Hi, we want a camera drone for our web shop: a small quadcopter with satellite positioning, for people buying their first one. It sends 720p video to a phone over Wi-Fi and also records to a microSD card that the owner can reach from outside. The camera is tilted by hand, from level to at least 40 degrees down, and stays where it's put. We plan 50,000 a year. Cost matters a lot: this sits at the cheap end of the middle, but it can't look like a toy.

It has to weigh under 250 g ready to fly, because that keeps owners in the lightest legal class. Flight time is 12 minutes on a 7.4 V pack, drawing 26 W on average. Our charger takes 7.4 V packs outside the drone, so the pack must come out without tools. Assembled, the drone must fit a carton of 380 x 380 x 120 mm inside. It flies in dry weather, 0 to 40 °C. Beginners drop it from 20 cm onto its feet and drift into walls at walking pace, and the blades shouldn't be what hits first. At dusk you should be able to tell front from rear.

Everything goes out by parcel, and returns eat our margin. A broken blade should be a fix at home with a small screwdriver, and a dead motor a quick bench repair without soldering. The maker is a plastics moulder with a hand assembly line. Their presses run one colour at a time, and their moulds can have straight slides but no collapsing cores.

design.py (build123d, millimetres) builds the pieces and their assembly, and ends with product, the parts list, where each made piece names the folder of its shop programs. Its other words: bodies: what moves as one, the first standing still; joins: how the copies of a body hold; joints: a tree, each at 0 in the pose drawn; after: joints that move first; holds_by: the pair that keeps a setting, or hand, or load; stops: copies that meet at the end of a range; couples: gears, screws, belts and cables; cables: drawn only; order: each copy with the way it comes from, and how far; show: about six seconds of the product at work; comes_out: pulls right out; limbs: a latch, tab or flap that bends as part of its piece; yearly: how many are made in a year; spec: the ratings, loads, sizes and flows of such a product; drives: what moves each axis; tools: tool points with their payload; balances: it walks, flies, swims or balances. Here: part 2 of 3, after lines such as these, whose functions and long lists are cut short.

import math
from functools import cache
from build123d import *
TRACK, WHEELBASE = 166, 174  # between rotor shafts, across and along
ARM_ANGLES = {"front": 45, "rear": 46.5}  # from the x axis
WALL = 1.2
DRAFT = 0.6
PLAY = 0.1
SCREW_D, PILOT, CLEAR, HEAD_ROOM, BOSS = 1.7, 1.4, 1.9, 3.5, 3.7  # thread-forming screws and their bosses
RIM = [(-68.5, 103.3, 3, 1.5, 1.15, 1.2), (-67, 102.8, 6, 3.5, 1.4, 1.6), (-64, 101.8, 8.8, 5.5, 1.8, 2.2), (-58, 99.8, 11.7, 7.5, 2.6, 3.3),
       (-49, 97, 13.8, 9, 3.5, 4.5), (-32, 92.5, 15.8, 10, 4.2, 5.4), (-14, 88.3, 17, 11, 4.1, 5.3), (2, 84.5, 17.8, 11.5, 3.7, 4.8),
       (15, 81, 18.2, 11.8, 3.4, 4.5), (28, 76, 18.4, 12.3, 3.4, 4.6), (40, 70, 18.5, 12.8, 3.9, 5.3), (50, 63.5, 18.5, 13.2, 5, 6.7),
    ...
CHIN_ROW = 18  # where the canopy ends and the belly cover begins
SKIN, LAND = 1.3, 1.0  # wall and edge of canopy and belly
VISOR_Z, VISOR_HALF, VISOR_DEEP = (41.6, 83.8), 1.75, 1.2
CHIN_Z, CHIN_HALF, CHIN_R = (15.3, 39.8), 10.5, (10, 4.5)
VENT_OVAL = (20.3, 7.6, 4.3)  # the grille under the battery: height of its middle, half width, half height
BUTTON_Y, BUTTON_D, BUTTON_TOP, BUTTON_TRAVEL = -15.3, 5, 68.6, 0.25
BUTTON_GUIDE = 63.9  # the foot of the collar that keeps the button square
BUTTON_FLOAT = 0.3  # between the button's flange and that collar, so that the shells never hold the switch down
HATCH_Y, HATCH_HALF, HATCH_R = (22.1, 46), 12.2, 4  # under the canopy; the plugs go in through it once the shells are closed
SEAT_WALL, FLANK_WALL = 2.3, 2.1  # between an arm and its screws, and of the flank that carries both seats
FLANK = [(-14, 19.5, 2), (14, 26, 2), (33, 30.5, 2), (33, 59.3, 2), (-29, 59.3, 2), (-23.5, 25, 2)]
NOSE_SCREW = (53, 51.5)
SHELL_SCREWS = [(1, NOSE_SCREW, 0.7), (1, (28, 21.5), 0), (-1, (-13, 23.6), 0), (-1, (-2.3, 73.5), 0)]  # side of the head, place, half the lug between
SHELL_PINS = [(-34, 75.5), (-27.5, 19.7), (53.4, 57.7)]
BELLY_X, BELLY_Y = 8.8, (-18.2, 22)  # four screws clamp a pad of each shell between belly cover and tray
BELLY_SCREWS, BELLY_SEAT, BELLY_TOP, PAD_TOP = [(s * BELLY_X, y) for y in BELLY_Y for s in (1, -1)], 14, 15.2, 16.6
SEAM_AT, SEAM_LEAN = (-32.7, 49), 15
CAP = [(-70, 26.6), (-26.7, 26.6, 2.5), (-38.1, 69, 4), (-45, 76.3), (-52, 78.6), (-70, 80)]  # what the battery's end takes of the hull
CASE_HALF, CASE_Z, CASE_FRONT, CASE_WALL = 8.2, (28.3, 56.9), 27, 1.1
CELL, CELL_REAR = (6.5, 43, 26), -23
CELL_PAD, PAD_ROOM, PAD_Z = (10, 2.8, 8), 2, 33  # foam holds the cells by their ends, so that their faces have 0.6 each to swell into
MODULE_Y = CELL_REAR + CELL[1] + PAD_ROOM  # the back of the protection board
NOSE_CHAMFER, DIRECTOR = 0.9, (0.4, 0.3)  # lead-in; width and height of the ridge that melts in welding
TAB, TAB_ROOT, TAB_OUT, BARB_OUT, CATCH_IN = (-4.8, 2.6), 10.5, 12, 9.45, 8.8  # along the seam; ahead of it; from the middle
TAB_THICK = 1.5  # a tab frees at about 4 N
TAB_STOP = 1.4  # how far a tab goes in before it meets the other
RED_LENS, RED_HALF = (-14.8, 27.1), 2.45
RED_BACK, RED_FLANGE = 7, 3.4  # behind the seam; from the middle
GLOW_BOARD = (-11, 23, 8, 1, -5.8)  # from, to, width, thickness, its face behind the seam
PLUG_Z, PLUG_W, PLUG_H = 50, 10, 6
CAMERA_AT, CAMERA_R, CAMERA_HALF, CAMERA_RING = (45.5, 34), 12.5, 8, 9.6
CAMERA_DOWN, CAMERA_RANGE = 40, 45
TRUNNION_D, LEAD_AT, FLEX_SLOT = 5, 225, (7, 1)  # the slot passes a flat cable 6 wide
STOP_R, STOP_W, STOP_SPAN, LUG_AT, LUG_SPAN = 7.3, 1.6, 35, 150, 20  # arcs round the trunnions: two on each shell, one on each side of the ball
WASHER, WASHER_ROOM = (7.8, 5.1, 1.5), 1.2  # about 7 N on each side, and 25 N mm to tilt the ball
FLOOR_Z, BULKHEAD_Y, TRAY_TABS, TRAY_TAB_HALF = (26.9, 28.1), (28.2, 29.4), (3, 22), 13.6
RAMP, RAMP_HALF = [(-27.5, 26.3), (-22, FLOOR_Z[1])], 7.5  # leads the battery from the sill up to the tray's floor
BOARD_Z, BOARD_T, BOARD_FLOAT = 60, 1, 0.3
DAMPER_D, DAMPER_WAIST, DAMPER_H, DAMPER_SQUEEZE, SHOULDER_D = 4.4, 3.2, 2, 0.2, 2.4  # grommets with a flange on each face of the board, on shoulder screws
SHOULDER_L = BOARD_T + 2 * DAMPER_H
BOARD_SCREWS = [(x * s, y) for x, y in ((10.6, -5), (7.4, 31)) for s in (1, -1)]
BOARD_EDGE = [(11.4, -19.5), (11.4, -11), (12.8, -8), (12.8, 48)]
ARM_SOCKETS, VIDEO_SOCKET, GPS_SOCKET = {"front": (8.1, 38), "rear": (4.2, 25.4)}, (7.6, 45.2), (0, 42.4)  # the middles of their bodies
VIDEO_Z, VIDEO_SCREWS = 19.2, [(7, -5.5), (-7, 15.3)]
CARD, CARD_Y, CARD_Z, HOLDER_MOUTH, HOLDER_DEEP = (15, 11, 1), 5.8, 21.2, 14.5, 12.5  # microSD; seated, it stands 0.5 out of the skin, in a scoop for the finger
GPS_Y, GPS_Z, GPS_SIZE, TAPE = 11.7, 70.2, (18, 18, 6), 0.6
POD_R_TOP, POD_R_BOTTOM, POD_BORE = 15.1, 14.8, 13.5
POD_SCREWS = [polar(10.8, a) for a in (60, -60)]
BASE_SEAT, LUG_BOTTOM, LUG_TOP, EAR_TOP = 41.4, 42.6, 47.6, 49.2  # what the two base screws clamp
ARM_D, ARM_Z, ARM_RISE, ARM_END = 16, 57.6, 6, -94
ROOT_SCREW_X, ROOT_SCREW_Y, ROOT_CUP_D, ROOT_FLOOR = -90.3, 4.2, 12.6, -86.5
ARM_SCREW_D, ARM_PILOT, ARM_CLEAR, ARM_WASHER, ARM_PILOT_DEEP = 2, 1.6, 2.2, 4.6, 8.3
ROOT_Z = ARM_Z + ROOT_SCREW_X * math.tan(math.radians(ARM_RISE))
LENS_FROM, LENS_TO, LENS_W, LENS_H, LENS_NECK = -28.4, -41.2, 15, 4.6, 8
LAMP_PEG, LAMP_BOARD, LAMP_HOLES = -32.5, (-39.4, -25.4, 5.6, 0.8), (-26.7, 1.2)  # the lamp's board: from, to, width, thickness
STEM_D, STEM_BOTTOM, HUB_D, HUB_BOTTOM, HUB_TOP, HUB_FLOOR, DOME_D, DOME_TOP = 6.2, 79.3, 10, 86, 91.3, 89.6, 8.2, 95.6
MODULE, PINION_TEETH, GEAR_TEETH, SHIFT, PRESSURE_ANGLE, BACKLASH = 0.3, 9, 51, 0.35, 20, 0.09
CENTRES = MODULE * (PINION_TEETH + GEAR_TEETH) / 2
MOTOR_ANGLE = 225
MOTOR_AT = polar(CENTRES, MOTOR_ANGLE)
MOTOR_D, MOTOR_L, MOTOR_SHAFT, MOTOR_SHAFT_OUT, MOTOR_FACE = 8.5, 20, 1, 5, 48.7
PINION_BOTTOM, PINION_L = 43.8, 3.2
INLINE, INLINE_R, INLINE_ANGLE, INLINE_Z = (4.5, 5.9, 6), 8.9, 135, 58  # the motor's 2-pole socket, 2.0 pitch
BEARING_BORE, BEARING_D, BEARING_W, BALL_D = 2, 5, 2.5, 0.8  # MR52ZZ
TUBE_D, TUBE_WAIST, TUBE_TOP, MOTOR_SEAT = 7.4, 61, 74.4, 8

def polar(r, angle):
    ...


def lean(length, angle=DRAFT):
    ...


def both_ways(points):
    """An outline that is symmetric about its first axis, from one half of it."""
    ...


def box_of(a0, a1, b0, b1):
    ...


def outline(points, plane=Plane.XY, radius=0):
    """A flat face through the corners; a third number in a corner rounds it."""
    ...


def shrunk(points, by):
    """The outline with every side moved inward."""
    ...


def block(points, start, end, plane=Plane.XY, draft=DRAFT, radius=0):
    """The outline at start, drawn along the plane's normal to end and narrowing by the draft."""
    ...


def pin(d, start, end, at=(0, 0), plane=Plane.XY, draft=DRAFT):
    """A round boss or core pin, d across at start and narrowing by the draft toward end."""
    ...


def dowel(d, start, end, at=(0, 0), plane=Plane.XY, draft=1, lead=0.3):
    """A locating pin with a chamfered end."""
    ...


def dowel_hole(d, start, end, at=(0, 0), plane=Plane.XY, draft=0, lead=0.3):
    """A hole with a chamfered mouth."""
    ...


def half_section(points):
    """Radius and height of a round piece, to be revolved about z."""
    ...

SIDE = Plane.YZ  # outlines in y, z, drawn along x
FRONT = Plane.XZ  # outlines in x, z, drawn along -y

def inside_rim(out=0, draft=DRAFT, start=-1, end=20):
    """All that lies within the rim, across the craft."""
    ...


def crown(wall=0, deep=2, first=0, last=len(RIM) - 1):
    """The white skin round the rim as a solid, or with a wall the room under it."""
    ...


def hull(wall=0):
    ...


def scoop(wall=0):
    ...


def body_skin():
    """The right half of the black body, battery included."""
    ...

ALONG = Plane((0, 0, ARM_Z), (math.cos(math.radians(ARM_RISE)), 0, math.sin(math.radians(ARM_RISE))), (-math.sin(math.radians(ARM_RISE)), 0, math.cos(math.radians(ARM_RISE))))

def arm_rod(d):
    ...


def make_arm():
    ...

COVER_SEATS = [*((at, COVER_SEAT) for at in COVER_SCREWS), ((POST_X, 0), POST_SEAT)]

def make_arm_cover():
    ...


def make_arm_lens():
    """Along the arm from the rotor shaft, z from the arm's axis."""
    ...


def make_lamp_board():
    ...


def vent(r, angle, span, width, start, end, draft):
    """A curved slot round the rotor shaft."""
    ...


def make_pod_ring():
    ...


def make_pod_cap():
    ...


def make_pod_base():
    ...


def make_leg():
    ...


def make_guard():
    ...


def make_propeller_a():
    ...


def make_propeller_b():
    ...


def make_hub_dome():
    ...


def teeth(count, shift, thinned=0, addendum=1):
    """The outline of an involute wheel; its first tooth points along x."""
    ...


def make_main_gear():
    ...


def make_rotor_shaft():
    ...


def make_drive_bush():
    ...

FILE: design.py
def make_carrier():
    """Bearing tube, motor seat, a pad for the motor's socket and two ears"""
    seat_top = MOTOR_FACE + MOTOR_SEAT
    with BuildPart() as carrier:
        add([pin(TUBE_D, LUG_TOP, TUBE_TOP), pin(MOTOR_D + 2.3, LUG_TOP, seat_top, MOTOR_AT)])
        for at in POD_SCREWS:
            angle = math.degrees(math.atan2(at[1], at[0]))
            ear = [(0, -2.4), (12.7, -1.9, 1.7), (12.7, 1.9, 1.7), (0, 2.4)]
            add(block(ear, LUG_TOP, EAR_TOP).rotate(Axis.Z, angle))
            gusset = block([(3, EAR_TOP - 0.5), (8.2, EAR_TOP - 0.5), (8.1, EAR_TOP + 1), (3, EAR_TOP + 12)], -1, 1, FRONT, 0)
            add((gusset & block(box_of(2, 9, -0.6, 0.6), LUG_TOP, EAR_TOP + 13)).rotate(Axis.Z, angle))
        add(block(box_of(2, 6, -2.2, 2.2), LUG_TOP, seat_top - 0.5).rotate(Axis.Z, MOTOR_ANGLE))
        pad = INLINE_R - INLINE[0] / 2 + 0.1
        add(block(both_ways([(3, 0.75), (pad - 1.5, 0.75), (pad - 1.5, 2.2), (pad, 2.2)]), LUG_TOP, INLINE_Z + 5).rotate(Axis.Z, INLINE_ANGLE))
        add(pin(2 * POD_BORE - 0.2, LUG_TOP, 80), mode=Mode.INTERSECT)
        add(block(box_of(CENTRES + 2, 16, -2.7, 2.7), MOTOR_FACE, 70, draft=-DRAFT).rotate(Axis.Z, MOTOR_ANGLE), mode=Mode.SUBTRACT)  # the seat is split, and springs on the can
        add([pin(MOTOR_D - 0.06, MOTOR_FACE, MOTOR_FACE + 3, MOTOR_AT, draft=0), pin(MOTOR_D - 0.06, MOTOR_FACE + 3, 70, MOTOR_AT, draft=-DRAFT), pin(4.4, 46, 50, MOTOR_AT, draft=0)], mode=Mode.SUBTRACT)
        add(pin(MOTOR_D, seat_top - 0.4, seat_top + 0.1, MOTOR_AT, draft=-35), mode=Mode.SUBTRACT)
        seat = BEARING_D / 2 - 0.015
        revolve(half_section([(0, LUG_TOP), (seat + 0.2, LUG_TOP), (seat, LUG_TOP + 0.3), (seat, LUG_TOP + BEARING_W), (2.15, LUG_TOP + BEARING_W), (2.02, TUBE_WAIST), (2.15, TUBE_TOP - BEARING_W),
                              (seat, TUBE_TOP - BEARING_W), (seat, TUBE_TOP - 0.3), (seat + 0.15, TUBE_TOP), (0, TUBE_TOP)]), Axis.Z, mode=Mode.SUBTRACT)
        add([pin(CLEAR, 46, 50, at, draft=0) for at in POD_SCREWS], mode=Mode.SUBTRACT)
    return carrier.part


# ---------------------------------------------------------------- shells
def station(end, side):
    """Where an arm and all on it stand."""
    way = 1 if end == "front" else -1
    return Pos(side * TRACK / 2, way * WHEELBASE / 2, 0) * Rot(0, 0, way * (ARM_ANGLES[end] if side > 0 else 180 - ARM_ANGLES[end]))


SEAT_Z = ARM_Z + lean(ARM_END, ARM_RISE)
SEAM_PLANE = Plane((0, *SEAM_AT), (0, *polar(1, SEAM_LEAN)), (1, 0, 0))  # ahead of the battery's seam, and up along it


def on_seat(end, behind, across, z):
    return (station(end, 1) * Pos(ARM_END - behind, across, z)).position


def arm_stub(end, wall=0):
    """The wedge that carries an arm's seat out of the hull; it spreads toward the hull, so that it needs no slide."""
    way, rims, feet = 1 if end == "front" else -1, [], []
    for k in range(16):
        across, up = polar(1, 22.5 * k)
        p = on_seat(end, SEAT_WALL * wall / WALL, -way * across * (ARM_D / 2 - 0.05 - wall), SEAT_Z + up * (ARM_D / 2 - 0.05 - FLANK_WALL * wall / WALL))
        run = p.X - 7
        rims.append(p)
        feet.append(Vector(7, p.Y - way * across * run * (0.05 + 0.95 * (across > 0)), p.Z + 0.05 * up * run))
    return Solid.make_loft([Wire([Edge.make_spline(points, periodic=True, parameters=list(range(17)))]) for points in (rims, feet)], ruled=True)


def arm_recess(end):
    return station(end, 1) * (arm_rod(ARM_D + 2 * PLAY) & block(box_of(ARM_END, ARM_END + 18, -10, 10), 35, 62, draft=0))


@cache
def body_room(wall=WALL):
    """The hollow of the right half."""
    with BuildPart() as room:
        add(hull(wall))
        add(scoop(wall), mode=Mode.SUBTRACT)
        add(inside_rim(-wall, start=-2), mode=Mode.INTERSECT)
        add(block([(-11.5 + 2.5 * wall, 79), (-11.5 + 2.5 * wall, 110), (-80, 110), (-80, 85), (-20, 85)], -3, 20, SIDE, -DRAFT), mode=Mode.SUBTRACT)
        add(block(FLANK, 7, 20, SIDE, -DRAFT).cut(hull(FLANK_WALL * wall / WALL)), mode=Mode.SUBTRACT)
        add(block([(9, -10), (13.15, -10), (14.2, -1), (9, -1)], 41.6, 46.6, draft=0))  # the rear arm's leads pass the tray's post here
        for end in ARM_ANGLES:
            pad = pin(ARM_D + 2 * PLAY + 2 * wall, ARM_END - SEAT_WALL * wall / WALL, ARM_END + 14, (0, SEAT_Z + 0.2), SIDE, -7)
            add((station(end, 1) * pad).split(SIDE.offset(CASE_HALF + 0.5 + WALL - wall)), mode=Mode.SUBTRACT)
            add(arm_stub(end, wall))
    return room.part


def cap_side(grow=0):
    """The battery's end of the body, as the shells lose it."""
    return block(shrunk(CAP, -grow), -4, 20, SIDE, -DRAFT)


def rib(points, tip, plane=SIDE):
    """A rib that stands on the side wall and reaches in to x = tip."""
    return block(points, tip, 19, plane, -DRAFT)


def camera_stops():
    apart = (LUG_SPAN + STOP_SPAN) / 2 + 2 * math.degrees(math.asin((STOP_W / 2 + 0.02) / STOP_R))
    return [Pos(0, *CAMERA_AT) * SIDE.location * vent(STOP_R, a, STOP_SPAN, STOP_W, CAMERA_HALF + 0.4, 19, -DRAFT) for a in (LUG_AT + apart, LUG_AT - CAMERA_RANGE - apart)]


def shell_ribs():
    """What both shells carry inside"""
    low, high = FLOOR_Z
    tabs = [box_of(y - 3, y + 3, low, high) for y in TRAY_TABS]
    pockets = [rib(shrunk(tab, -1.25), 11).cut(block(shrunk(tab, -0.15), 10, TRAY_TAB_HALF + 0.15, SIDE), block(shrunk(tab, -0.65), 10.9, 11.5, SIDE, 45)) for tab in tabs]
    top, rear, front = GPS_Z - TAPE - 0.1, GPS_Y - GPS_SIZE[1] / 2 - 0.25, GPS_Y + GPS_SIZE[1] / 2 + 0.25
    shelves = [rib([(y - 1.1 * way, top - 1.1), (y + 4 * way, top - 1.1), (y + 4 * way, top), (y, top), (y, top + 2.2), (y - 1.1 * way, top + 2.2)], 0.5) for y, way in ((rear, 1), (front, -1))]
    bearing = pin(WASHER[0], CAMERA_HALF + WASHER_ROOM, 19, CAMERA_AT, SIDE, -DRAFT).cut(dowel_hole(TRUNNION_D + 0.25, CAMERA_HALF + WASHER_ROOM, 17, CAMERA_AT, SIDE, 0.5))
    catch = rib(box_of(-1, 1.3, TAB[0] - 1, TAB[1] + 1), CATCH_IN, SEAM_PLANE).cut(SEAM_FRAME * block([(8, 1.3), (8, -1), (CATCH_IN + 1.5, -1)], -8, 6, draft=0))
    roof = CASE_Z[1] + 0.3
    guide = rib([(-37, roof + 1.4), (-32, roof), (-22, roof), (-22, roof + WALL), (-32, roof + WALL), (-37, roof + 1.4 + WALL)], 3)
    ledge = rib(box_of(BUTTON_Y - 1, BUTTON_Y + 1, roof, BOARD_Z - BOARD_FLOAT), 7.5)  # backs the flight board only when the button is pushed hard
    collar = rib(box_of(BUTTON_Y - 3.9, BUTTON_Y + 3.9, BUTTON_GUIDE, 72), 0)
    return [*pockets, *shelves, bearing, catch, guide, ledge, collar, *camera_stops()]


def belly_pads():
    """The tray stands on these; each is slotted for its screw"""
    tip, pads = BELLY_X - 2.4, []
    lead_in = block([(tip - 0.1, PAD_TOP - 0.5), (tip + 0.6, PAD_TOP + 0.2), (tip - 0.1, PAD_TOP + 0.2)], 40, -40, FRONT, 0)
    for y in BELLY_Y:
        pad = rib(shrunk(box_of(y - 3.2, y + 3.2, BELLY_TOP, PAD_TOP), lean(4)), tip) & hull(WALL / 2)
        below_rim = block(box_of(y - 4, y + 4, 14, 18), 12, 20, SIDE, 0).cut(inside_rim(-0.1))
        pads.append(pad.cut(lead_in, below_rim, block(box_of(y - CLEAR / 2, y + CLEAR / 2, 13, 19), BELLY_X + CLEAR / 2, 0, SIDE, -DRAFT)))
    return pads


def hatch():
    (rear, front), taper = HATCH_Y, lean(HATCH_HALF + 1)
    plan = [(-1, rear), (HATCH_HALF, rear + taper, HATCH_R), (HATCH_HALF, front - taper, HATCH_R), (-1, front)]
    return block(plan, 60, 90, draft=0) & block([(rear - 1, 91), (rear - 1, 73.5), (front + 1, 61.5), (front + 1, 91)], -2, HATCH_HALF + 1, SIDE)


def rim_openings():
    """Openings that the two shells share: for the camera, the belly and its bosses, the plugs, the canopy's lug and hook, and the button."""
    ball = Pos(0, *CAMERA_AT) * Solid.make_sphere(CAMERA_R + 0.8, Plane((0, 0, 0), (0, -1, 1), (1, 0, 0))) & block(box_of(20, 70, 10, 55), -1, CAMERA_HALF + 0.5, SIDE, 0)
    return [ball, pin(WASHER[0] + 1, -1, CAMERA_HALF + WASHER_ROOM, CAMERA_AT, SIDE), block(box_of(-24, 25, 12, 17.6), -1, 10.5, SIDE),
            *[block(box_of(y - 3, y + 3, 12.5, BELLY_TOP + 0.2), 10, 12, SIDE) for y in BELLY_Y], hatch(),
            block(box_of(56.6, 63, NOSE_SCREW[1] - 3.8, NOSE_SCREW[1] + 3.8), -1, 1, SIDE), block(box_of(-1.6, 18, 78, 88), -1, 0.9, SIDE), pin(BUTTON_D + 2 * PLAY, BUTTON_GUIDE - 1, 72, (0, BUTTON_Y), draft=0)]


def seat_openings():
    """In each seat: a window for the key, and one that passes the arm's plug."""
    cuts = []
    for end in ARM_ANGLES:
        for half, low, high, behind in [(1.9, 4.6, 6.3, (0, 1.4)), (4.6, -5.4, -2.7, (0.8,))]:
            ends = [on_seat(end, b, h, 0) for b in behind for h in (half, -half)]
            xs, ys = [p.X for p in ends], [p.Y for p in ends]
            cuts.append(block(box_of(min(ys), max(ys), ROOT_Z + low, ROOT_Z + high), max(xs) + 2.4, CASE_HALF, SIDE, -DRAFT, 0.5))
    return cuts


def seat_holes():
    """Where each hole for an arm's screw starts, and the way it runs."""
    return [Axis(on_seat(end, 0, y, ROOT_Z), on_seat(end, 1, 0, 0) - on_seat(end, 0, 0, 0)) for end in ARM_ANGLES for y in (ROOT_SCREW_Y, -ROOT_SCREW_Y)]


def oval(z, wide, high, start, end, draft=0):
    """An oval on the middle plane, drawn along y."""
    grown = [(y, lean(abs(y - start), draft)) for y in (start, end)]
    return Solid.make_loft([Wire.make_ellipse(wide + g, high + g, Plane((0, y, z), (-1, 0, 0), (0, 1, 0))) for y, g in grown], ruled=True)


def grille():
    z = VENT_OVAL[0]
    return [block(box_of(-6, 6, z - 0.5, z + 0.5), 29.6, 40, FRONT, 0, 0.4), *[pin(1.1, 30.5, 40, (x, z + up), FRONT, 0) for x in (0, 2, 4) for up in (2.3, -2.3)]]


def side_vent():
    return block([(-28.6, 19.8, 1.4), (-24.5, 17.7, 3), (-17.4, 21.7, 0.4), (-24, 22, 3)], 8.5, 18, SIDE, -1)


def card_slot():
    """A guide for the microSD card up to the holder's mouth, which opens outward into a scoop for the finger"""
    slit = lambda x, wide, high, r: outline(box_of(CARD_Y - wide / 2, CARD_Y + wide / 2, CARD_Z - high / 2, CARD_Z + high / 2), SIDE.offset(x), r).outer_wire()
    _, wide, thick = CARD
    return Solid.make_loft([slit(HOLDER_MOUTH, wide + 0.4, thick + 0.2, 0.2), slit(15.6, wide + 0.8, thick + 0.6, 0.4), slit(17.5, wide + 7, 11, 5)], ruled=True)


@cache
def half_shell():
    """What both shells have, drawn as the right one."""
    with BuildPart() as shell:
        add(body_skin())
        add(oval(*VENT_OVAL, -28, -40, 1).cut(hull(0.28)), mode=Mode.SUBTRACT)
        for end in ARM_ANGLES:
            add(arm_stub(end))
            add(arm_recess(end), mode=Mode.SUBTRACT)
        add(body_room().cut(*shell_ribs()), mode=Mode.SUBTRACT)
        add(cap_side(), mode=Mode.SUBTRACT)
        for cuts in (rim_openings(), seat_openings(), grille()):
            add(cuts, mode=Mode.SUBTRACT)
        add(side_vent(), mode=Mode.SUBTRACT)
        add(belly_pads())
    return shell.part


def screw_well(at, lug, grow=0):
    """The counterbore of a shell screw."""
    return pin(HEAD_ROOM + 2 * grow, lug + 1.6 - grow, 20, at, SIDE, -DRAFT)


def shell(side):
    """As moulded, and drawn as the right shell; each has wells for two of the screws and bosses for the other two."""
    within = body_room(WALL / 2)
    with BuildPart() as half:
        add(half_shell())
        for head, at, lug in SHELL_SCREWS:
            add(pin(HEAD_ROOM + 2 if head == side else BOSS, lug, 19, at, SIDE, -DRAFT) & within)
            add([screw_well(at, lug), pin(CLEAR, -1, 4, at, SIDE, 0)] if head == side else pin(PILOT, lug, lug + 7, at, SIDE), mode=Mode.SUBTRACT)
        for at in SHELL_PINS:
            add(pin(3.4, 0, 19, at, SIDE, -DRAFT) & within)
            add(dowel(1.4, 0, -2, at, SIDE) if side > 0 else dowel_hole(1.5, 0, 2.6, at, SIDE), mode=Mode.ADD if side > 0 else Mode.SUBTRACT)
        if side < 0:
            add(rib(box_of(CARD_Y - 7.2, CARD_Y + 7.2, CARD_Z - 2.4, CARD_Z + 3.6), HOLDER_MOUTH + 0.15) & within)
            add(card_slot(), mode=Mode.SUBTRACT)
    return half.part


def mirrored(part):
    with BuildPart() as left:
        add(part)
        mirror(about=SIDE, mode=Mode.REPLACE)
    return left.part


def drilled(moulding):
    with BuildPart() as half:
        add(moulding)
        add([pin(ARM_CLEAR, -0.5, SEAT_WALL + 0.5, plane=Plane(hole.position, z_dir=hole.direction), draft=0) for hole in seat_holes()], mode=Mode.SUBTRACT)
    return half.part


def make_shell_right():
    return drilled(shell(1))


def make_shell_left():
    return mirrored(drilled(shell(-1)))


# ---------------------------------------------------------------- canopy, belly and button
def across_rim(out=0, half=25):
    return inside_rim(out, 0, -half, half)


def visor_way(grow=0):
    return block(box_of(-VISOR_HALF - grow, VISOR_HALF + grow, VISOR_Z[0] - grow, VISOR_Z[1] + grow), -10, -78, FRONT, -0.55, 1.2 + grow)


def chin_opening():
    corners = [(x, z, r) for z, r, xs in zip(CHIN_Z, CHIN_R, ((-CHIN_HALF, CHIN_HALF), (CHIN_HALF, -CHIN_HALF))) for x in xs]
    return block(corners, -36, -75, FRONT, -DRAFT)


def belly_side(gap=0):
    """What the belly cover takes of the white skin."""
    y, z = RIM[CHIN_ROW][:2]
    return block([(y - gap - 0.9, z + 4), (y - gap + 2.3, z - 10), (-45, z - 10), (-45, z + 4)], -25, 25, SIDE, 0)


def make_canopy():
    with BuildPart() as canopy:
        add(crown())
        add(crown(SKIN).cut(visor_way(1.3).cut(crown(SKIN + VISOR_DEEP, 2, 3, 21))), mode=Mode.SUBTRACT)
        add([across_rim(), belly_side()], mode=Mode.SUBTRACT)
        # a hook under the top and a lug in the nose are caught between the shells
        add(block(box_of(-0.6, 0.6, 80.5, 95), 1.5, -27, FRONT, -DRAFT) & crown(SKIN / 2, 8, 3, 12))
        add(block(box_of(-0.55, 0.55, 80.55, 83.85), 5.5, 1, FRONT, -DRAFT))
        add(block(box_of(-0.65, 0.65, NOSE_SCREW[1] - 3.3, NOSE_SCREW[1] + 3.3), 3.2 - NOSE_SCREW[0], -70.8, FRONT, -DRAFT))
        add(pin(CLEAR, -2, 2, NOSE_SCREW, SIDE, 0), mode=Mode.SUBTRACT)
        add(visor_way().cut(crown(VISOR_DEEP), across_rim(1)), mode=Mode.SUBTRACT)
        add(chin_opening(), mode=Mode.SUBTRACT)
    return canopy.part


def make_visor():
    with BuildPart() as visor:
        add(crown())
        add(visor_way(-0.06), mode=Mode.INTERSECT)
        add([crown(VISOR_DEEP - 0.04), across_rim(1)], mode=Mode.SUBTRACT)
    return visor.part


def belly_wells(grow=0):
    return [pin(HEAD_ROOM + 2 * grow, BELLY_SEAT + grow, 9, at, draft=-DRAFT) for at in BELLY_SCREWS]


def make_belly():
    with BuildPart() as belly:
        add(crown() & belly_side(0.05))
        add(crown(SKIN), mode=Mode.SUBTRACT)
        add(across_rim(), mode=Mode.SUBTRACT)
        for at in BELLY_SCREWS:
            add(pin(HEAD_ROOM + 2, BELLY_TOP, 10, at, draft=-DRAFT) & crown(SKIN / 2))
        add([*belly_wells(), *[pin(CLEAR, 9, 17, at, draft=0) for at in BELLY_SCREWS]], mode=Mode.SUBTRACT)
        add([block(box_of(-7, 7, y - 0.8, y + 0.8), 9, 15, radius=0.7) for y in range(-12, 14, 5)], mode=Mode.SUBTRACT)  # air for the video board
    return belly.part


SWITCH_TOP = BOARD_Z + BOARD_T + 1.5
BUTTON_FLANGE, BUTTON_CORE = BUTTON_GUIDE - BUTTON_FLOAT, BUTTON_TOP - 2.5


def make_power_button():
    r = BUTTON_D / 2
    with BuildPart() as button:
        revolve(half_section([(0, SWITCH_TOP), (1.5, SWITCH_TOP), (1.7, BUTTON_FLANGE - 1), (r + 0.9, BUTTON_FLANGE - 1), (r + 0.88, BUTTON_FLANGE), (r, BUTTON_FLANGE),
                              (r - 0.05, BUTTON_TOP, 0.7), (0, BUTTON_TOP - 0.3)]), Axis.Z)
        add(pin(1.2, SWITCH_TOP, BUTTON_CORE), mode=Mode.SUBTRACT)
    return button.part


# ---------------------------------------------------------------- battery
SEAM_FRAME = Pos(0, *SEAM_AT) * Rot(SEAM_LEAN, 0, 0)  # the battery's pieces are drawn in it: y ahead of the seam, z up along it


def seam_y(z, ahead):
    return SEAM_AT[0] - lean(z - SEAM_AT[1], SEAM_LEAN) + ahead / math.cos(math.radians(SEAM_LEAN))


def case_box(wall=0):
    low, high = CASE_Z[0] + wall, CASE_Z[1] - wall
    return block([(seam_y(low, -1.5 - wall), low), (CASE_FRONT - wall, low, 2 - wall), (CASE_FRONT - wall, high, 2 - wall), (seam_y(high, -1.5 - wall), high)], 0 - (wall > 0), CASE_HALF - wall, SIDE)


def battery_room(share=1):
    """The hollow of the right half; a share under 1 reaches into the wall."""
    end = hull(WALL * share).cut(scoop(WALL * share)) & block(shrunk(CAP, 0.35 + CASE_WALL * share), -1, 20, SIDE)
    return SEAM_FRAME.inverse() * (end + case_box(CASE_WALL * share))


def battery_openings():
    """For the red lens and for the socket."""
    lens = block(box_of(-RED_HALF - PLAY, RED_HALF + PLAY, RED_LENS[0] - PLAY, RED_LENS[1] + PLAY), 7.9, 13, FRONT, 0, 2)
    return [lens, SEAM_FRAME.inverse() * block(box_of(CASE_FRONT - 2, CASE_FRONT + 1, PLUG_Z - PLUG_H / 2 - PLAY, PLUG_Z + PLUG_H / 2 + PLAY), -1, PLUG_W / 2 + PLAY, SIDE)]


def tab_slot():
    rear, low, high = -3.7, TAB[0] - 1, TAB[1] + 0.9
    return block([(rear, low), (TAB_ROOT, low, 0.6), (TAB_ROOT, high, 0.6), (rear, high)], CASE_HALF - CASE_WALL - 0.3, 13, SIDE, -DRAFT)


def directors():
    """The ridges on the right half's joint face, as moulded; welding melts them into the left half."""
    width, height = DIRECTOR
    low, high, front = CASE_Z[0] + CASE_WALL / 2, CASE_Z[1] - CASE_WALL / 2, CASE_FRONT - CASE_WALL / 2
    runs = [((-27, low), (24, low)), ((-34, high), (24, high)), ((front, 31), (front, 46)), [(seam_y(z, -0.75), z) for z in (58, 67)]]
    ridges = [(Vector(0, *a), Vector(0, *b)) for a, b in runs]
    return [SEAM_FRAME.inverse() * block([(0, width / 2), (-height, 0), (0, -width / 2)], 0, (b - a).length, Plane(a, (1, 0, 0), b - a), 0) for a, b in ridges]

@cache
def battery_half():
    start, end, _, thick, face = GLOW_BOARD
    with BuildPart() as half:
        add(SEAM_FRAME.inverse() * ((body_skin() & block(shrunk(CAP, 0.25), -1, 20, SIDE)) + case_box()))
        nose = [(CASE_HALF - NOSE_CHAMFER - 1, CASE_FRONT + 1), (CASE_HALF + 1, CASE_FRONT + 1), (CASE_HALF + 1, CASE_FRONT - NOSE_CHAMFER - 1)]
        add(SEAM_FRAME.inverse() * block(nose, *CASE_Z, draft=0), mode=Mode.SUBTRACT)
        add(block(box_of(-5.7, -4.2, -7.5, 20), 9.2, 7, SIDE, -4, 0.7))  # the finger rib
        clips = [rib([(n, at + way * s) for n, s in [(face - 1.2, -2), (face - PLAY, -2), (face - PLAY, 0.15), (face + thick + PLAY, 0.15), (face + thick + PLAY, -2), (face + thick + 1.2, -2),
                                                    (face + thick + 1.2, 1.25), (face - 1.2, 1.25)]], 0) for at, way in ((start, -1), (end, 1))]
        slots = [SEAM_FRAME.inverse() * rib(box_of(y, y + 1.1, z, z + 7), 5.6) for y in (MODULE_Y - 1.2, MODULE_Y + 1.1) for z in (28.5, 39.5)]
        back = SEAM_FRAME.inverse() * rib(box_of(CELL_REAR - PAD_ROOM - 1.1, CELL_REAR - PAD_ROOM, CASE_Z[0], PAD_Z + CELL_PAD[2]), 0)
        add(battery_room().cut(*clips, *slots, back), mode=Mode.SUBTRACT)
        add(battery_openings(), mode=Mode.SUBTRACT)
        # the tab: an arm cut free in the side wall, with its button, its barb and the stop that keeps it from being overbent
        inner = CASE_HALF - CASE_WALL
        outer = inner + TAB_THICK
        low, high = 39, CASE_Z[1] - 0.15  # the wall round it is as thick as the tab
        add(SEAM_FRAME.inverse() * block([(seam_y(low, -0.5), low), (-8, low), (-8, high), (seam_y(high, -0.5), high)], CASE_HALF - 0.1, outer, SIDE, 45))
        add(tab_slot(), mode=Mode.SUBTRACT)
        add(block(box_of(-2.7, TAB_ROOT + 0.5, *TAB), inner, outer, SIDE, 0))
        add(block(box_of(-2.65, -0.3, TAB[0] + 0.05, TAB[1] - 0.05), outer, TAB_OUT, SIDE, 2, 0.8))
        add(block(box_of(-2.65, -1.35, TAB[0] + 0.05, TAB[0] + 3.3), inner, TAB_STOP, SIDE))
        add(block([(outer, 1.5), (BARB_OUT, 1.5), (BARB_OUT, 1.9), (outer, 4.4)], TAB[0] + 0.8, TAB[1] - 0.8, draft=0))
    return half.part


def battery(side):
    places = [(y, CASE_Z[0] + 2.3) for y in (24.6, -27)]  # two pins locate the halves for welding
    with BuildPart() as half:
        add(battery_half())
        for at in places:
            add(SEAM_FRAME.inverse() * pin(3.3, 0, CASE_HALF - 0.5, at, SIDE, -DRAFT))
            add(SEAM_FRAME.inverse() * (dowel(1.3, 0, -2, at, SIDE) if side > 0 else dowel_hole(1.4, 0, 2.5, at, SIDE)), mode=Mode.ADD if side > 0 else Mode.SUBTRACT)
        if side > 0:
            add(directors())
    return half.part


def make_battery_right():
    return battery(1)


def make_battery_left():
    return mirrored(battery(-1))


def make_battery_lens():
    with BuildPart() as lens:
        add(block(box_of(-RED_HALF, RED_HALF, *RED_LENS), RED_BACK, 10.8, FRONT, 1, 1.95))
        fillet(lens.edges().group_by(Axis.Y)[0], 0.8)
        add(block(box_of(-RED_FLANGE, RED_FLANGE, RED_LENS[0] + 2.8, RED_LENS[1] - 3.1), RED_BACK, RED_BACK + 1, FRONT, 1))
    return lens.part


def make_glow_board():
    start, end, width, thick, _ = GLOW_BOARD
    with BuildPart() as board:
        extrude(outline(box_of(-width / 2, width / 2, start, end), radius=0.5), thick, dir=(0, 0, 1))
    return board.part


# ---------------------------------------------------------------- camera
def ball(r, half):
    """Half of the camera's ball, flat at the side; the lens looks along y."""
    return Solid.make_sphere(r, Plane((0, 0, 0), (0, -1, 1), (1, 0, 0))) & block(box_of(-15, 15, -15, 15), 0, half, SIDE, 0)


def camera_openings():
    return [pin(7.15, -5, -15, plane=FRONT, draft=0), block(box_of(9, 14, -FLEX_SLOT[1] / 2, FLEX_SLOT[1] / 2), FLEX_SLOT[0] / 2, -1, SIDE, -DRAFT, 0.3).rotate(Axis.X, LEAD_AT)]


def camera_half(side):
    with BuildPart() as half:
        add(ball(CAMERA_R, CAMERA_HALF))
        add(pin(CAMERA_RING + 0.8, -10, -CAMERA_R - 0.6, plane=FRONT, draft=8) & block(box_of(0, 15, -8, 8), 0, 8, SIDE, 1))
        nest = block(box_of(-0.7, 7.2, -5.5, 5.5), 0, CAMERA_HALF, SIDE, -DRAFT)  # holds the camera module
        studs = [(0, 9.8), (0, -9.8)]
        add(ball(CAMERA_R - WALL, CAMERA_HALF - WALL).cut(nest, *[pin(3.4, 0, 8, at, SIDE, -DRAFT) for at in studs]), mode=Mode.SUBTRACT)
        add([block(box_of(0.4, 6.1, -4.42, 4.42), -1, 4.35, SIDE), block(box_of(-2, 1, -2, 2), -1, FLEX_SLOT[0] / 2, SIDE), *camera_openings()], mode=Mode.SUBTRACT)
        add([dowel(TRUNNION_D, CAMERA_HALF, CAMERA_HALF + 4, plane=SIDE, draft=DRAFT, lead=0.4), SIDE.location * vent(STOP_R, LUG_AT, LUG_SPAN, STOP_W, CAMERA_HALF, CAMERA_HALF + 2.5, DRAFT)])
        add(pin(2.8, CAMERA_HALF + 5, CAMERA_HALF - 1.8, plane=SIDE, draft=1).cut(block(box_of(-3, 3, -3, 3), 0, CAMERA_HALF, SIDE, 0)), mode=Mode.SUBTRACT)
        add([dowel(1.3, 0, -2, at, SIDE) if side > 0 else dowel_hole(1.4, 0, 2.5, at, SIDE) for at in studs], mode=Mode.ADD if side > 0 else Mode.SUBTRACT)
    return half.part


def make_camera_right():
    return camera_half(1)


def make_camera_left():
    return mirrored(camera_half(-1))


# ---------------------------------------------------------------- tray and flight board
def post_hollows(grow=0):
    return [pin(2 + 2 * grow, FLOOR_Z[0], FLOOR_Z[0] + 17 + grow, at) for at in BOARD_SCREWS]


def ramp(above=0):
    """The slope at the tray's rear, or with a height the room above it."""
    under = [(y, z - WALL) for y, z in RAMP]
    return [*under, *[(y, z + above) for y, z in reversed(RAMP)]]


def make_tray():
    low, high = FLOOR_Z
    inner, rear, top = CASE_HALF + 0.25, RAMP[1][0], BOARD_Z - DAMPER_H
    swap = lambda points: [(x, y) for y, x in both_ways(points)]
    with BuildPart() as tray:
        add(block(swap([(rear, 8.8), (-18, inner + WALL), (33, inner + WALL), (33, 5), (BULKHEAD_Y[1], 5)]), low, high, draft=0))
        add(block(ramp(), -RAMP_HALF, RAMP_HALF, SIDE, 0))
        add([block(box_of(-TRAY_TAB_HALF, TRAY_TAB_HALF, y - 3, y + 3), low, high, draft=0, radius=1) for y in TRAY_TABS])
        for s in (1, -1):
            add(block([(x * s, y) for x, y in [(inner + 0.5, -18), (inner + WALL, -18), (inner + WALL, BULKHEAD_Y[1]), (inner, BULKHEAD_Y[1]), (inner, -15)]], high, 37))
            add(block(box_of((inner - 0.05) * s, (inner + 1.3) * s, BOARD_SCREWS[0][1], 15), low, 48))  # keeps the arms' leads out of the battery's way
        add(block(box_of(-8.3, 8.3, BULKHEAD_Y[0] - 0.15, BULKHEAD_Y[1] + 0.2), high, PLUG_Z + PLUG_H / 2 + 1, draft=0.55))
        add(block(box_of(-4, 4, 27, 30.4), PLUG_Z - PLUG_H / 2 + 0.8, 58, draft=-DRAFT), mode=Mode.SUBTRACT)  # the battery plug slides in
        add([pin(4.2, low, top, at) for at in BOARD_SCREWS])
        add([*post_hollows(), *[pin(PILOT, top, top - 6.5, at) for at in BOARD_SCREWS]], mode=Mode.SUBTRACT)
        add([pin(BOSS + 0.2, low, high, at, draft=0) for at in BELLY_SCREWS])
        for places, foot, deep in ((VIDEO_SCREWS, VIDEO_Z + 1, 5.8), (BELLY_SCREWS, PAD_TOP, 7.6)):
            add([pin(BOSS + 0.2, low, foot, at) for at in places])
            add([pin(PILOT, foot, foot + deep, at) for at in places], mode=Mode.SUBTRACT)
        add([block(box_of(-4, 4, y, y + 8), low - 1, high + 1, draft=0, radius=2) for y in (-17, -6, 5, 16)], mode=Mode.SUBTRACT)
    return tray.part


def make_flight_board():
    with BuildPart() as board:
        extrude(outline([(x, y) for y, x in both_ways([(y, x) for x, y in BOARD_EDGE])]), BOARD_T, dir=(0, 0, 1))
        with Locations(*BOARD_SCREWS):
            Hole(DAMPER_WAIST / 2)
        for x, y in BOARD_SCREWS[:2]:  # the rear grommets go in from the edge
            add(block(box_of(x, 2 * x, y - 1.1, y + 1.1), 0, BOARD_T, draft=0), mode=Mode.SUBTRACT)
    return board.part


@cache
def make_screw(length, washer=0, shoulder=0, d=SCREW_D):
    """Pan-head screw for plastics with a cross recess; with a washer head of that diameter, and a shoulder of that length."""
    head = d - 0.1
    rim = [(washer / 2, 0), (washer / 2, 0.4), (head, 0.4)] if washer else [(head, 0)]
    neck = [(d / 2, -shoulder), (SHOULDER_D / 2, -shoulder), (SHOULDER_D / 2, 0)] if shoulder else [(d / 2, 0)]
    with BuildPart() as screw:
        revolve(half_section([(0, -length), (0.15, -length), (d / 2, 0.8 * d - length), *neck, *rim, (head, 0.8), (head - 0.5, 1.4), (0, 1.4)]), Axis.Z)
        with Locations((0, 0, 1.4)):
            Box(d, 0.4, 1.4, mode=Mode.SUBTRACT)
            Box(0.4, d, 1.4, mode=Mode.SUBTRACT)
    return screw.part


def make_motor_can():
    with BuildPart() as can:
        revolve(half_section([(0.53, 0.5), (1.5, 0.5), (1.5, 0), (MOTOR_D / 2, 0, 0.4), (MOTOR_D / 2, -MOTOR_L), (MOTOR_D / 2 - 0.5, -MOTOR_L), (MOTOR_D / 2 - 0.5, 0.4 - MOTOR_L),
                              (0, 0.4 - MOTOR_L), (0, 2 - MOTOR_L), (0.53, 2 - MOTOR_L)]), Axis.Z)
    return can.part


def make_motor_shaft():
    with BuildPart() as shaft:
        add(pin(MOTOR_SHAFT, 2.05 - MOTOR_L, MOTOR_SHAFT_OUT, draft=0))
        chamfer(shaft.edges().group_by(Axis.Z)[-1], 0.1)
    return shaft.part


def make_pinion():
    with BuildPart() as pinion:
        extrude(teeth(PINION_TEETH, SHIFT), PINION_L, dir=(0, 0, 1))
        Hole(MOTOR_SHAFT / 2)
    return pinion.part


def sleeve(outer, inner, height):
    with BuildPart() as ring:
        revolve(half_section(box_of(inner / 2, outer / 2, 0, height)), Axis.Z)
    return ring.part


def balls(play=0):
    """A bearing's row of balls, as one ring on the inner race; with play, its groove in the outer race"""
    return Pos(0, 0, BEARING_W / 2) * Solid.make_torus((BEARING_BORE + BEARING_D) / 4, BALL_D / 2 + play)


def make_bearing_outer():
    with BuildPart() as race:
        add(sleeve(BEARING_D, 3.26, BEARING_W))
        add(balls(0.02), mode=Mode.SUBTRACT)
    return race.part


def make_bearing_inner():
    with BuildPart() as race:
        add([sleeve(3.2, BEARING_BORE, BEARING_W), balls()])
    return race.part


def make_damper():
    """Free, with the board's underside at z = 0."""
    bore, waist, rim, flange = SHOULDER_D / 2, DAMPER_WAIST / 2, DAMPER_D / 2, DAMPER_H + DAMPER_SQUEEZE
    with BuildPart() as grommet:
        revolve(half_section([(bore, -flange), (rim, -flange, 0.5), (rim, 0), (waist, 0), (waist, BOARD_T), (rim, BOARD_T), (rim, BOARD_T + flange, 0.5), (bore, BOARD_T + flange)]), Axis.Z)
    return grommet.part


def make_friction_washer():
    return sleeve(*WASHER)


def slab(x, y, z, radius=0):
    """A plain block, centred, standing on z = 0."""
    with BuildPart() as part:
        extrude(outline(box_of(-x / 2, x / 2, -y / 2, y / 2), radius=radius), z, dir=(0, 0, 1))
    return part.part


def make_cell():
    with BuildPart() as cell:
        add(slab(*CELL))
        fillet(cell.edges().filter_by(Axis.Y), 1.5)
    return cell.part


BLADES = (-3, 0, 3)


def make_protection_module():
    """The pack's protection board with its thermistor and the three-pole blade socket."""
    with BuildPart() as module:
        face = MODULE_Y + 1
        add(block(box_of(-6.9, 6.9, PAD_Z, 55.2), -MODULE_Y, -face, FRONT, 0))
        add(block(box_of(-PLUG_W / 2, PLUG_W / 2, PLUG_Z - PLUG_H / 2, PLUG_Z + PLUG_H / 2), -face, -CASE_FRONT, FRONT, 0))
        add([block(box_of(-2.5, 2.5, z, z + 4), -face, -face - 1.4, FRONT, 0) for z in (34.5, 40.5)])
        add([block(box_of(x - 0.3, x + 0.3, PLUG_Z - 1.7, PLUG_Z + 1.7), -face - 0.2, -28, FRONT, 0) for x in BLADES], mode=Mode.SUBTRACT)
    return module.part


def make_battery_plug():
    low, high = PLUG_Z - PLUG_H / 2, PLUG_Z + PLUG_H / 2
    with BuildPart() as plug:
        add(block(box_of(-PLUG_W / 2, PLUG_W / 2, low, high), -CASE_FRONT - 0.5, -32, FRONT, 0))
        add(block(box_of(-6, 6, low - 1, high + 1), -BULKHEAD_Y[0] + 0.02, -BULKHEAD_Y[1] - 0.06, FRONT, 0).cut(block(box_of(-4.02, 4.02, low + 0.8, high + 2), -27, -31, FRONT, 0)), mode=Mode.SUBTRACT)
        add([block(box_of(x - 0.3, x + 0.3, PLUG_Z - 1.5, PLUG_Z + 1.5), -MODULE_Y - 1.6, -28, FRONT, 0) for x in BLADES])
    return plug.part


def make_camera_module():
    with BuildPart() as module:
        add(block(box_of(-4.3, 4.3, -4.3, 4.3), 0.5, 6, draft=0))
        add(pin(7, 6, CAMERA_R + 0.1, draft=0))
        add(pin(5, CAMERA_R + 0.1, CAMERA_R - 0.7, draft=55), mode=Mode.SUBTRACT)
    return module.part


def make_video_board():
    with BuildPart() as board:
        holder, (_, wide, thick), middle = box_of(-HOLDER_MOUTH, HOLDER_DEEP + 1.5 - HOLDER_MOUTH, CARD_Y - 7, CARD_Y + 7), CARD, CARD_Z - VIDEO_Z
        add([block(box_of(-12, 12, -9, 18.5), 0, 1, draft=0, radius=1), block(holder, 0, 3, draft=0)])  # push-push holder for a microSD card, 15 x 11 x 1
        add(block(box_of(-HOLDER_MOUTH, HOLDER_DEEP - HOLDER_MOUTH, CARD_Y - wide / 2 - PLAY, CARD_Y + wide / 2 + PLAY), middle - thick / 2, middle + thick / 2, draft=0), mode=Mode.SUBTRACT)
        add([block(box_of(3.5, 11, -2, 9), 1, 2.2, draft=0), block(box_of(-4, 4, 13.5, 16.5), 1, 3.6, draft=0), block(box_of(6.8, 11.3, 12, 16.5), 1, 3.9, draft=0), block(box_of(-8, 4, -3, 10), 0, -1.5, draft=0)])
        with Locations(*VIDEO_SCREWS):
            Hole(1)
    return board.part


def make_satellite_module():
    x, y, z = GPS_SIZE
    with BuildPart() as module:
        add([slab(x, y, z - 3, 1), Pos(0, 0, z - 3) * slab(x - 3, y - 3, 3, 1.5)])  # screened receiver and compass under the ceramic patch
    return module.part


def make_switch_body():
    with BuildPart() as body:
        add(slab(5.2, 5.2, 0.8, 1))
        add(pin(2.06, 0.45, 1, draft=0), mode=Mode.SUBTRACT)
    return body.part


def make_switch_button():
    with BuildPart() as button:
        add(pin(2, 0.45 + BUTTON_TRAVEL, 1.5, draft=0))
    return button.part


def socket(wide, long, high):
    """A shrouded header on z = 0, with the slot that keys its plug."""
    with BuildPart() as shroud:
        add(slab(wide, long, high))
        add([Pos(0, 0, 1) * slab(wide - 1, long - 1, high), Pos(wide / 2 - 0.5, 0, 1) * slab(1.2, 2, high)], mode=Mode.SUBTRACT)
    return shroud.part


def plug(wide, long, high):
    with BuildPart() as housing:
        add([Pos(0, 0, 1) * slab(wide - 0.98, long - 0.98, high), Pos(wide / 2 - 0.6, 0, 1) * slab(1, 1.8, high)])
    return housing.part


PH, SH = (4.5, 9.9, 6), (2.9, 8, 4.2)  # JST PH 4-pole and SH 6-pole headers
PH_PLUG, SH_PLUG = 6.8, 5.3
EZ, EZ_PLUG, EZ_PITCH = (4.6, 6.7, 1.55), (4.2, 6, 1.25), 1.2  # Molex Pico-EZmate, 4-pole: pressed in from above, its leads leaving along x


def flat_plug(grow=0):
    """Its nose keys it."""
    long, wide, high = EZ_PLUG
    plan = both_ways([(EZ[0] / 2 - long, wide / 2), (1.7, wide / 2), (1.7, 2.3), (EZ[0] / 2 - grow, 2.3)])
    with BuildPart() as housing:
        add([block(shrunk(plan, -grow), EZ[2] - 0.8, EZ[2], draft=0), block(shrunk(both_ways(plan[:2]), -grow), EZ[2] - high, EZ[2], draft=0)])
    return housing.part


def flat_socket():
    with BuildPart() as shroud:
        add(slab(*EZ))
        add(flat_plug(-0.01), mode=Mode.SUBTRACT)
    return shroud.part


# ---------------------------------------------------------------- where everything stands
# Diagonal rotors turn the same way, as they must for the craft to steer
CORNERS = [("front", -1), ("front", 1), ("rear", 1), ("rear", -1)]
CORNER_NAMES = [f"{end} {'right' if side > 0 else 'left'}" for end, side in CORNERS]
STATIONS = [station(*corner) for corner in CORNERS]
ROTORS = [place * Rot(0, 0, turn) for place, turn in zip(STATIONS, (-2, 0, -1.5, 0))]
DOWN = Rot(180, 0, 0)
MOTOR = Pos(*MOTOR_AT, MOTOR_FACE) * DOWN
INLINE_AT = Rot(0, 0, INLINE_ANGLE) * Pos(INLINE_R, 0, INLINE_Z)
BEARINGS = [Pos(0, 0, z) for z in (LUG_TOP, TUBE_TOP - BEARING_W)]
CAMERA = Pos(0, *CAMERA_AT) * Rot(-CAMERA_DOWN, 0, 0)
GLOW = SEAM_FRAME * Pos(0, GLOW_BOARD[4] + GLOW_BOARD[3], 0) * Rot(90, 0, 0)
BOARD_TOP = BOARD_Z + BOARD_T
SOCKETS = [Pos(side * ARM_SOCKETS[end][0], ARM_SOCKETS[end][1], BOARD_TOP) * Rot(0, 0, 90 - 90 * side) for end, side in CORNERS]
VIDEO_HEADER = Pos(*VIDEO_SOCKET, BOARD_Z) * DOWN * Rot(0, 0, 90)
SATELLITE_SOCKET = Pos(*GPS_SOCKET, BOARD_TOP) * Rot(0, 0, 90)
CELL_Y, CELL_Z = CELL_REAR + CELL[1] / 2, (sum(CASE_Z) - CELL[2]) / 2
SCREWS = {"Shell": 8, "Belly": 8, "Board": SHOULDER_L + 5, "Video": 6, "Arm": 10, "Cover": 8, "Root": 8, "Pod": 14, "Propeller": 6}  # lengths; the formed thread locks each of them

if __name__ == "__main__":
    arm, arm_cover, arm_lens, lamp_board, leg, guard = make_arm(), make_arm_cover(), make_arm_lens(), make_lamp_board(), make_leg(), make_guard()
    pod_cap, pod_ring, pod_base, carrier = make_pod_cap(), make_pod_ring(), make_pod_base(), make_carrier()
    main_gear, pinion, rotor_shaft, drive_bush = make_main_gear(), make_pinion(), make_rotor_shaft(), make_drive_bush()
    propeller_a, propeller_b, hub_dome = make_propeller_a(), make_propeller_b(), make_hub_dome()
    motor_can, motor_shaft, bearing_outer, bearing_inner = make_motor_can(), make_motor_shaft(), make_bearing_outer(), make_bearing_inner()
    cell, damper, friction_washer = make_cell(), make_damper(), make_friction_washer()
    motor_socket, motor_plug = socket(*INLINE), plug(*INLINE[:2], PH_PLUG)
    cell_pad, tape, arm_socket, arm_plug = slab(*CELL_PAD), slab(8, 3.5, TAPE + 0.1), flat_socket(), flat_plug()
    assembly = Compound(children=[
        Location() * make_shell_right(),  # Shell right-1
        Location() * make_shell_left(),  # Shell left-1
        Location() * make_canopy(),  # Canopy-1
        Location() * make_visor(),  # Visor-1
        Location() * make_belly(),  # Belly cover-1
        Location() * make_tray(),  # Tray-1
        *[Pos(side * (lug + 1.6), *at) * Rot(0, side * 90, 0) * make_screw(SCREWS["Shell"]) for side, at, lug in SHELL_SCREWS],  # Shell screw
        *[Pos(*at, BELLY_SEAT) * DOWN * make_screw(SCREWS["Belly"]) for at in BELLY_SCREWS],  # Belly screw
        Pos(0, 0, BOARD_Z) * make_flight_board(),  # Flight board-1
        *[Pos(*at, BOARD_Z) * damper for at in BOARD_SCREWS],  # Damper
        *[Pos(*at, BOARD_TOP + DAMPER_H) * make_screw(SCREWS["Board"], DAMPER_D, SHOULDER_L) for at in BOARD_SCREWS],  # Board screw
        *[place * arm_socket for place in SOCKETS],  # Socket
        *[place * arm_plug for place in SOCKETS],  # Plug
        VIDEO_HEADER * socket(*PH),  # Video socket-1
        VIDEO_HEADER * plug(*PH[:2], PH_PLUG),  # Video plug-1
        SATELLITE_SOCKET * socket(*SH),  # Satellite socket-1
        SATELLITE_SOCKET * plug(*SH[:2], SH_PLUG),  # Satellite plug-1
        Pos(0, BUTTON_Y, BOARD_TOP) * make_switch_body(),  # Power switch-1
        Pos(0, BUTTON_Y, BOARD_TOP) * make_switch_button(),  # Power switch stem-1
        Pos(0, BUTTON_Y, 0) * make_power_button(),  # Power button-1
        Location() * make_battery_plug(),  # Battery plug-1
        Pos(0, 0, VIDEO_Z) * make_video_board(),  # Video board-1
        *[Pos(*at, VIDEO_Z) * DOWN * make_screw(SCREWS["Video"]) for at in VIDEO_SCREWS],  # Video screw
        Pos(0, GPS_Y, GPS_Z) * make_satellite_module(),  # Satellite module-1
        *[Pos(4.8, GPS_Y + y, GPS_Z - TAPE - 0.1) * tape for y in (-7.2, 7.2)],  # Foam tape
        CAMERA * make_camera_right(),  # Camera right-1
        CAMERA * make_camera_left(),  # Camera left-1
        CAMERA * Rot(-90, 0, 0) * make_camera_module(),  # Camera module-1
        *[Pos(side * (CAMERA_HALF + (WASHER_ROOM - WASHER[2]) / 2), *CAMERA_AT) * Rot(0, side * 90, 0) * friction_washer for side in (1, -1)],  # Friction washer
        SEAM_FRAME * make_battery_right(),  # Battery right-1
        SEAM_FRAME * make_battery_left(),  # Battery left-1
        SEAM_FRAME * make_battery_lens(),  # Battery lens-1
        GLOW * make_glow_board(),  # Battery lamp board-1
        *[Pos(side * CELL[0] / 2, CELL_Y, CELL_Z) * cell for side in (1, -1)],  # Cell
        *[Pos(0, CELL_Y + end * (CELL[1] + PAD_ROOM) / 2, PAD_Z) * cell_pad for end in (1, -1)],  # Cell pad
        Location() * make_protection_module(),  # Protection module-1
        *[place * arm for place in STATIONS],  # Arm
        *[place * Pos(ARM_END - SEAT_WALL, y, ROOT_Z) * Rot(0, -90, 0) * make_screw(SCREWS["Arm"], ARM_WASHER, 0, ARM_SCREW_D) for place in STATIONS for y in (ROOT_SCREW_Y, -ROOT_SCREW_Y)],  # Arm screw
        *[place * arm_cover for place in STATIONS],  # Arm cover
        *[place * Pos(*at, seat) * DOWN * make_screw(SCREWS["Cover"]) for place in STATIONS for at, seat in COVER_SEATS],  # Cover screw
        *[place * Pos(ROOT_SCREW_X, 0, ROOT_Z + 6.3) * make_screw(SCREWS["Root"]) for place in STATIONS],  # Root screw
        *[place * ALONG.location * arm_lens for place in STATIONS[:2]],  # Front lens
        *[place * ALONG.location * arm_lens for place in STATIONS[2:]],  # Rear lens
        *[place * ALONG.location * Pos(LAMP_PEG, 0, -LENS_H / 2) * lamp_board for place in STATIONS],  # Lamp board
        *[place * pod_ring for place in STATIONS],  # Pod ring
        *[place * pod_cap for place in STATIONS],  # Pod cap
        *[place * pod_base for place in STATIONS],  # Pod base
        *[place * Pos(*at, BASE_SEAT) * DOWN * make_screw(SCREWS["Pod"]) for place in STATIONS for at in POD_SCREWS],  # Pod screw
        *[place * leg for place in STATIONS],  # Leg
        *[place * guard for place in STATIONS],  # Guard
        *[place * carrier for place in STATIONS],  # Carrier
        *[place * MOTOR * motor_can for place in STATIONS],  # Motor
        *[place * MOTOR * motor_shaft for place in STATIONS],  # Motor shaft
        *[place * Pos(*MOTOR_AT, PINION_BOTTOM) * Rot(0, 0, MOTOR_ANGLE - 180) * pinion for place in STATIONS],  # Pinion
        *[place * INLINE_AT * motor_socket for place in STATIONS],  # Motor socket
        *[place * INLINE_AT * motor_plug for place in STATIONS],  # Motor plug
        *[place * seat * bearing_outer for place in STATIONS for seat in BEARINGS],  # Bearing outer
        *[place * seat * bearing_inner for place in STATIONS for seat in BEARINGS],  # Bearing inner
        *[place * Rot(0, 0, MOTOR_ANGLE - 180 / GEAR_TEETH) * main_gear for place in STATIONS],  # Main gear
        *[place * rotor_shaft for place in ROTORS],  # Rotor shaft
        *[place * drive_bush for place in ROTORS],  # Drive bush
        *[place * propeller_a for place in ROTORS[::2]],  # Propeller A
        *[place * propeller_b for place in ROTORS[1::2]],  # Propeller B
        *[place * Pos(0, 0, HUB_FLOOR) * make_screw(SCREWS["Propeller"]) for place in ROTORS],  # Propeller screw
        *[Pos(place.position) * Rot(0, 0, -90) * hub_dome for place in ROTORS],  # Hub dome
    ])


# ---------------------------------------------------------------- the product
def point(place, *at):
    return [round(v, 2) for v in (place * Pos(*at)).position]


def way(place, *direction):
    return [round(v, 4) for v in (place * Pos(*direction)).position - place.position]


def of_arm(name, k, count=2):
    """The copies of a piece that arm k has."""
    return copies(name, count * k)[-count:]


def copies(name, count):
    return [f"{name}-{k + 1}" for k in range(count)]


def propeller_of(k):
    return f"Propeller {'A' if k % 2 else 'B'}-{(k + 1) // 2}"


def lens_of(k):
    return f"Front lens-{k}" if k < 3 else f"Rear lens-{k - 2}"


def put(what, direction, travel):
    return {"put": what if isinstance(what, list) else [what], "from": direction, "travel": travel}


UP, UNDER, RIGHT, LEFT = [0, 0, 1], [0, 0, -1], [1, 0, 0], [-1, 0, 0]
ARMS = list(enumerate(STATIONS, 1))


def arm_steps(k, place):
    """One arm with its drive, lamp and leg."""
    (lower, upper), (lower_in, upper_in), tilted = of_arm("Bearing outer", k), of_arm("Bearing inner", k), place * ALONG.location
    return [{"group": f"shaft {k}", "steps": [{"put": [f"Rotor shaft-{k}"]}, put(f"Main gear-{k}", UNDER, 8)]},
            {"group": f"drive {k}", "steps": [{"put": [f"Carrier-{k}"]}, put([lower, lower_in], UNDER, 5), put([upper, upper_in], UP, 5), put(f"@shaft {k}", UNDER, 40),
                                              put(f"Drive bush-{k}", UP, 12), put([f"Motor-{k}", f"Motor shaft-{k}", f"Pinion-{k}"], UP, 20),
                                              put(f"Motor socket-{k}", way(place * INLINE_AT, 1, 0, 0), 4), put(f"Motor plug-{k}", UP, 8)]},
            {"group": f"lamp {k}", "steps": [{"put": [lens_of(k)]}, put(f"Lamp board-{k}", way(tilted, 0, 0, -1), 4)]},
            {"group": f"arm {k}", "steps": [{"put": [f"Arm-{k}"]}, {"put": [f"@lamp {k}"], "path": [way(tilted, 0, 0, -0.62), way(tilted, -5, 0, 0), way(tilted, 0, 20, 0)]},
                                            put(f"@drive {k}", UP, 32), put(f"Arm cover-{k}", UNDER, 18), put(of_arm("Cover screw", k, len(COVER_SEATS)), UNDER, 11), put(f"Root screw-{k}", UP, 11),
                                            put(f"Leg-{k}", UNDER, 28), put(f"Pod ring-{k}", UP, 22), put(f"Pod cap-{k}", UP, 42),
                                            {"put": [f"Pod base-{k}"], "path": [[0, 0, -9], way(place, -8, 0, 0), [0, 0, -40]]}, put(of_arm("Pod screw", k), UNDER, 18)]}]


def side_steps(name, arms):
    steps = [{"put": [f"Shell {name}-1"]}]
    for k in arms:
        steps += [put(f"@arm {k}", way(STATIONS[k - 1], 1, 0, lean(1, ARM_RISE)), 14), put(of_arm("Arm screw", k), way(STATIONS[k - 1], -1, 0, 0), 9)]
    return {"group": f"{name} side", "steps": steps}


def lead(d, colour, *points):
    """A cable through (body, place, point, direction); the body may be left off where it is the frame."""
    rows = [p if isinstance(p[0], str) else ("frame", *p) for p in points]
    return {"d": d, "finish": f"{colour} pvc", "through": [[body, point(place, *at), way(place, *Vector(direction).normalized())] for body, place, at, direction in rows]}


HOME = Location()
MOTOR_WIRE, LAMP_WIRE, CHANNEL = 0.7, 0.6, -6.35
# An arm's four leads climb past the board's edge and lie over it in a loop, which lets their plug come 20 mm out of the hatch: place, direction, and from lead to lead.
LOOPS = {"rear": [((13.5, 8.5, 56), UP, (0, 0.8, 0)), ((13.5, 8.5, 61.5), UP, (0, 0.8, 0)), ((10, 8, 65), (-1, -0.1, 0), (0, 0.8, 0)), ((3.5, 12.3, 65), (0, 1, 0), (0.7, 0, 0)),
                  ((7.5, 16.3, 64.5), (1, 0.1, -0.1), (0, -0.7, 0)), ((11.5, 20.4, 63.2), (0, 1, -0.3), (0.7, 0, 0))],
         "front": [((13.7, 14.5, 56), UP, (0, 0.8, 0)), ((13.7, 14.5, 62), UP, (0, 0.8, 0)), ((10.5, 19.5, 66.8), (-1, 0.8, 0), (0.5, 0.6, 0)), ((5.3, 24.8, 68), (0, 1, 0.1), (0.7, 0, 0)),
                   ((9.7, 29, 67), (1, 0.1, -0.4), (0, -0.7, 0)), ((14.3, 33, 63.3), (0, 1, -0.5), (0.7, 0, 0))]}
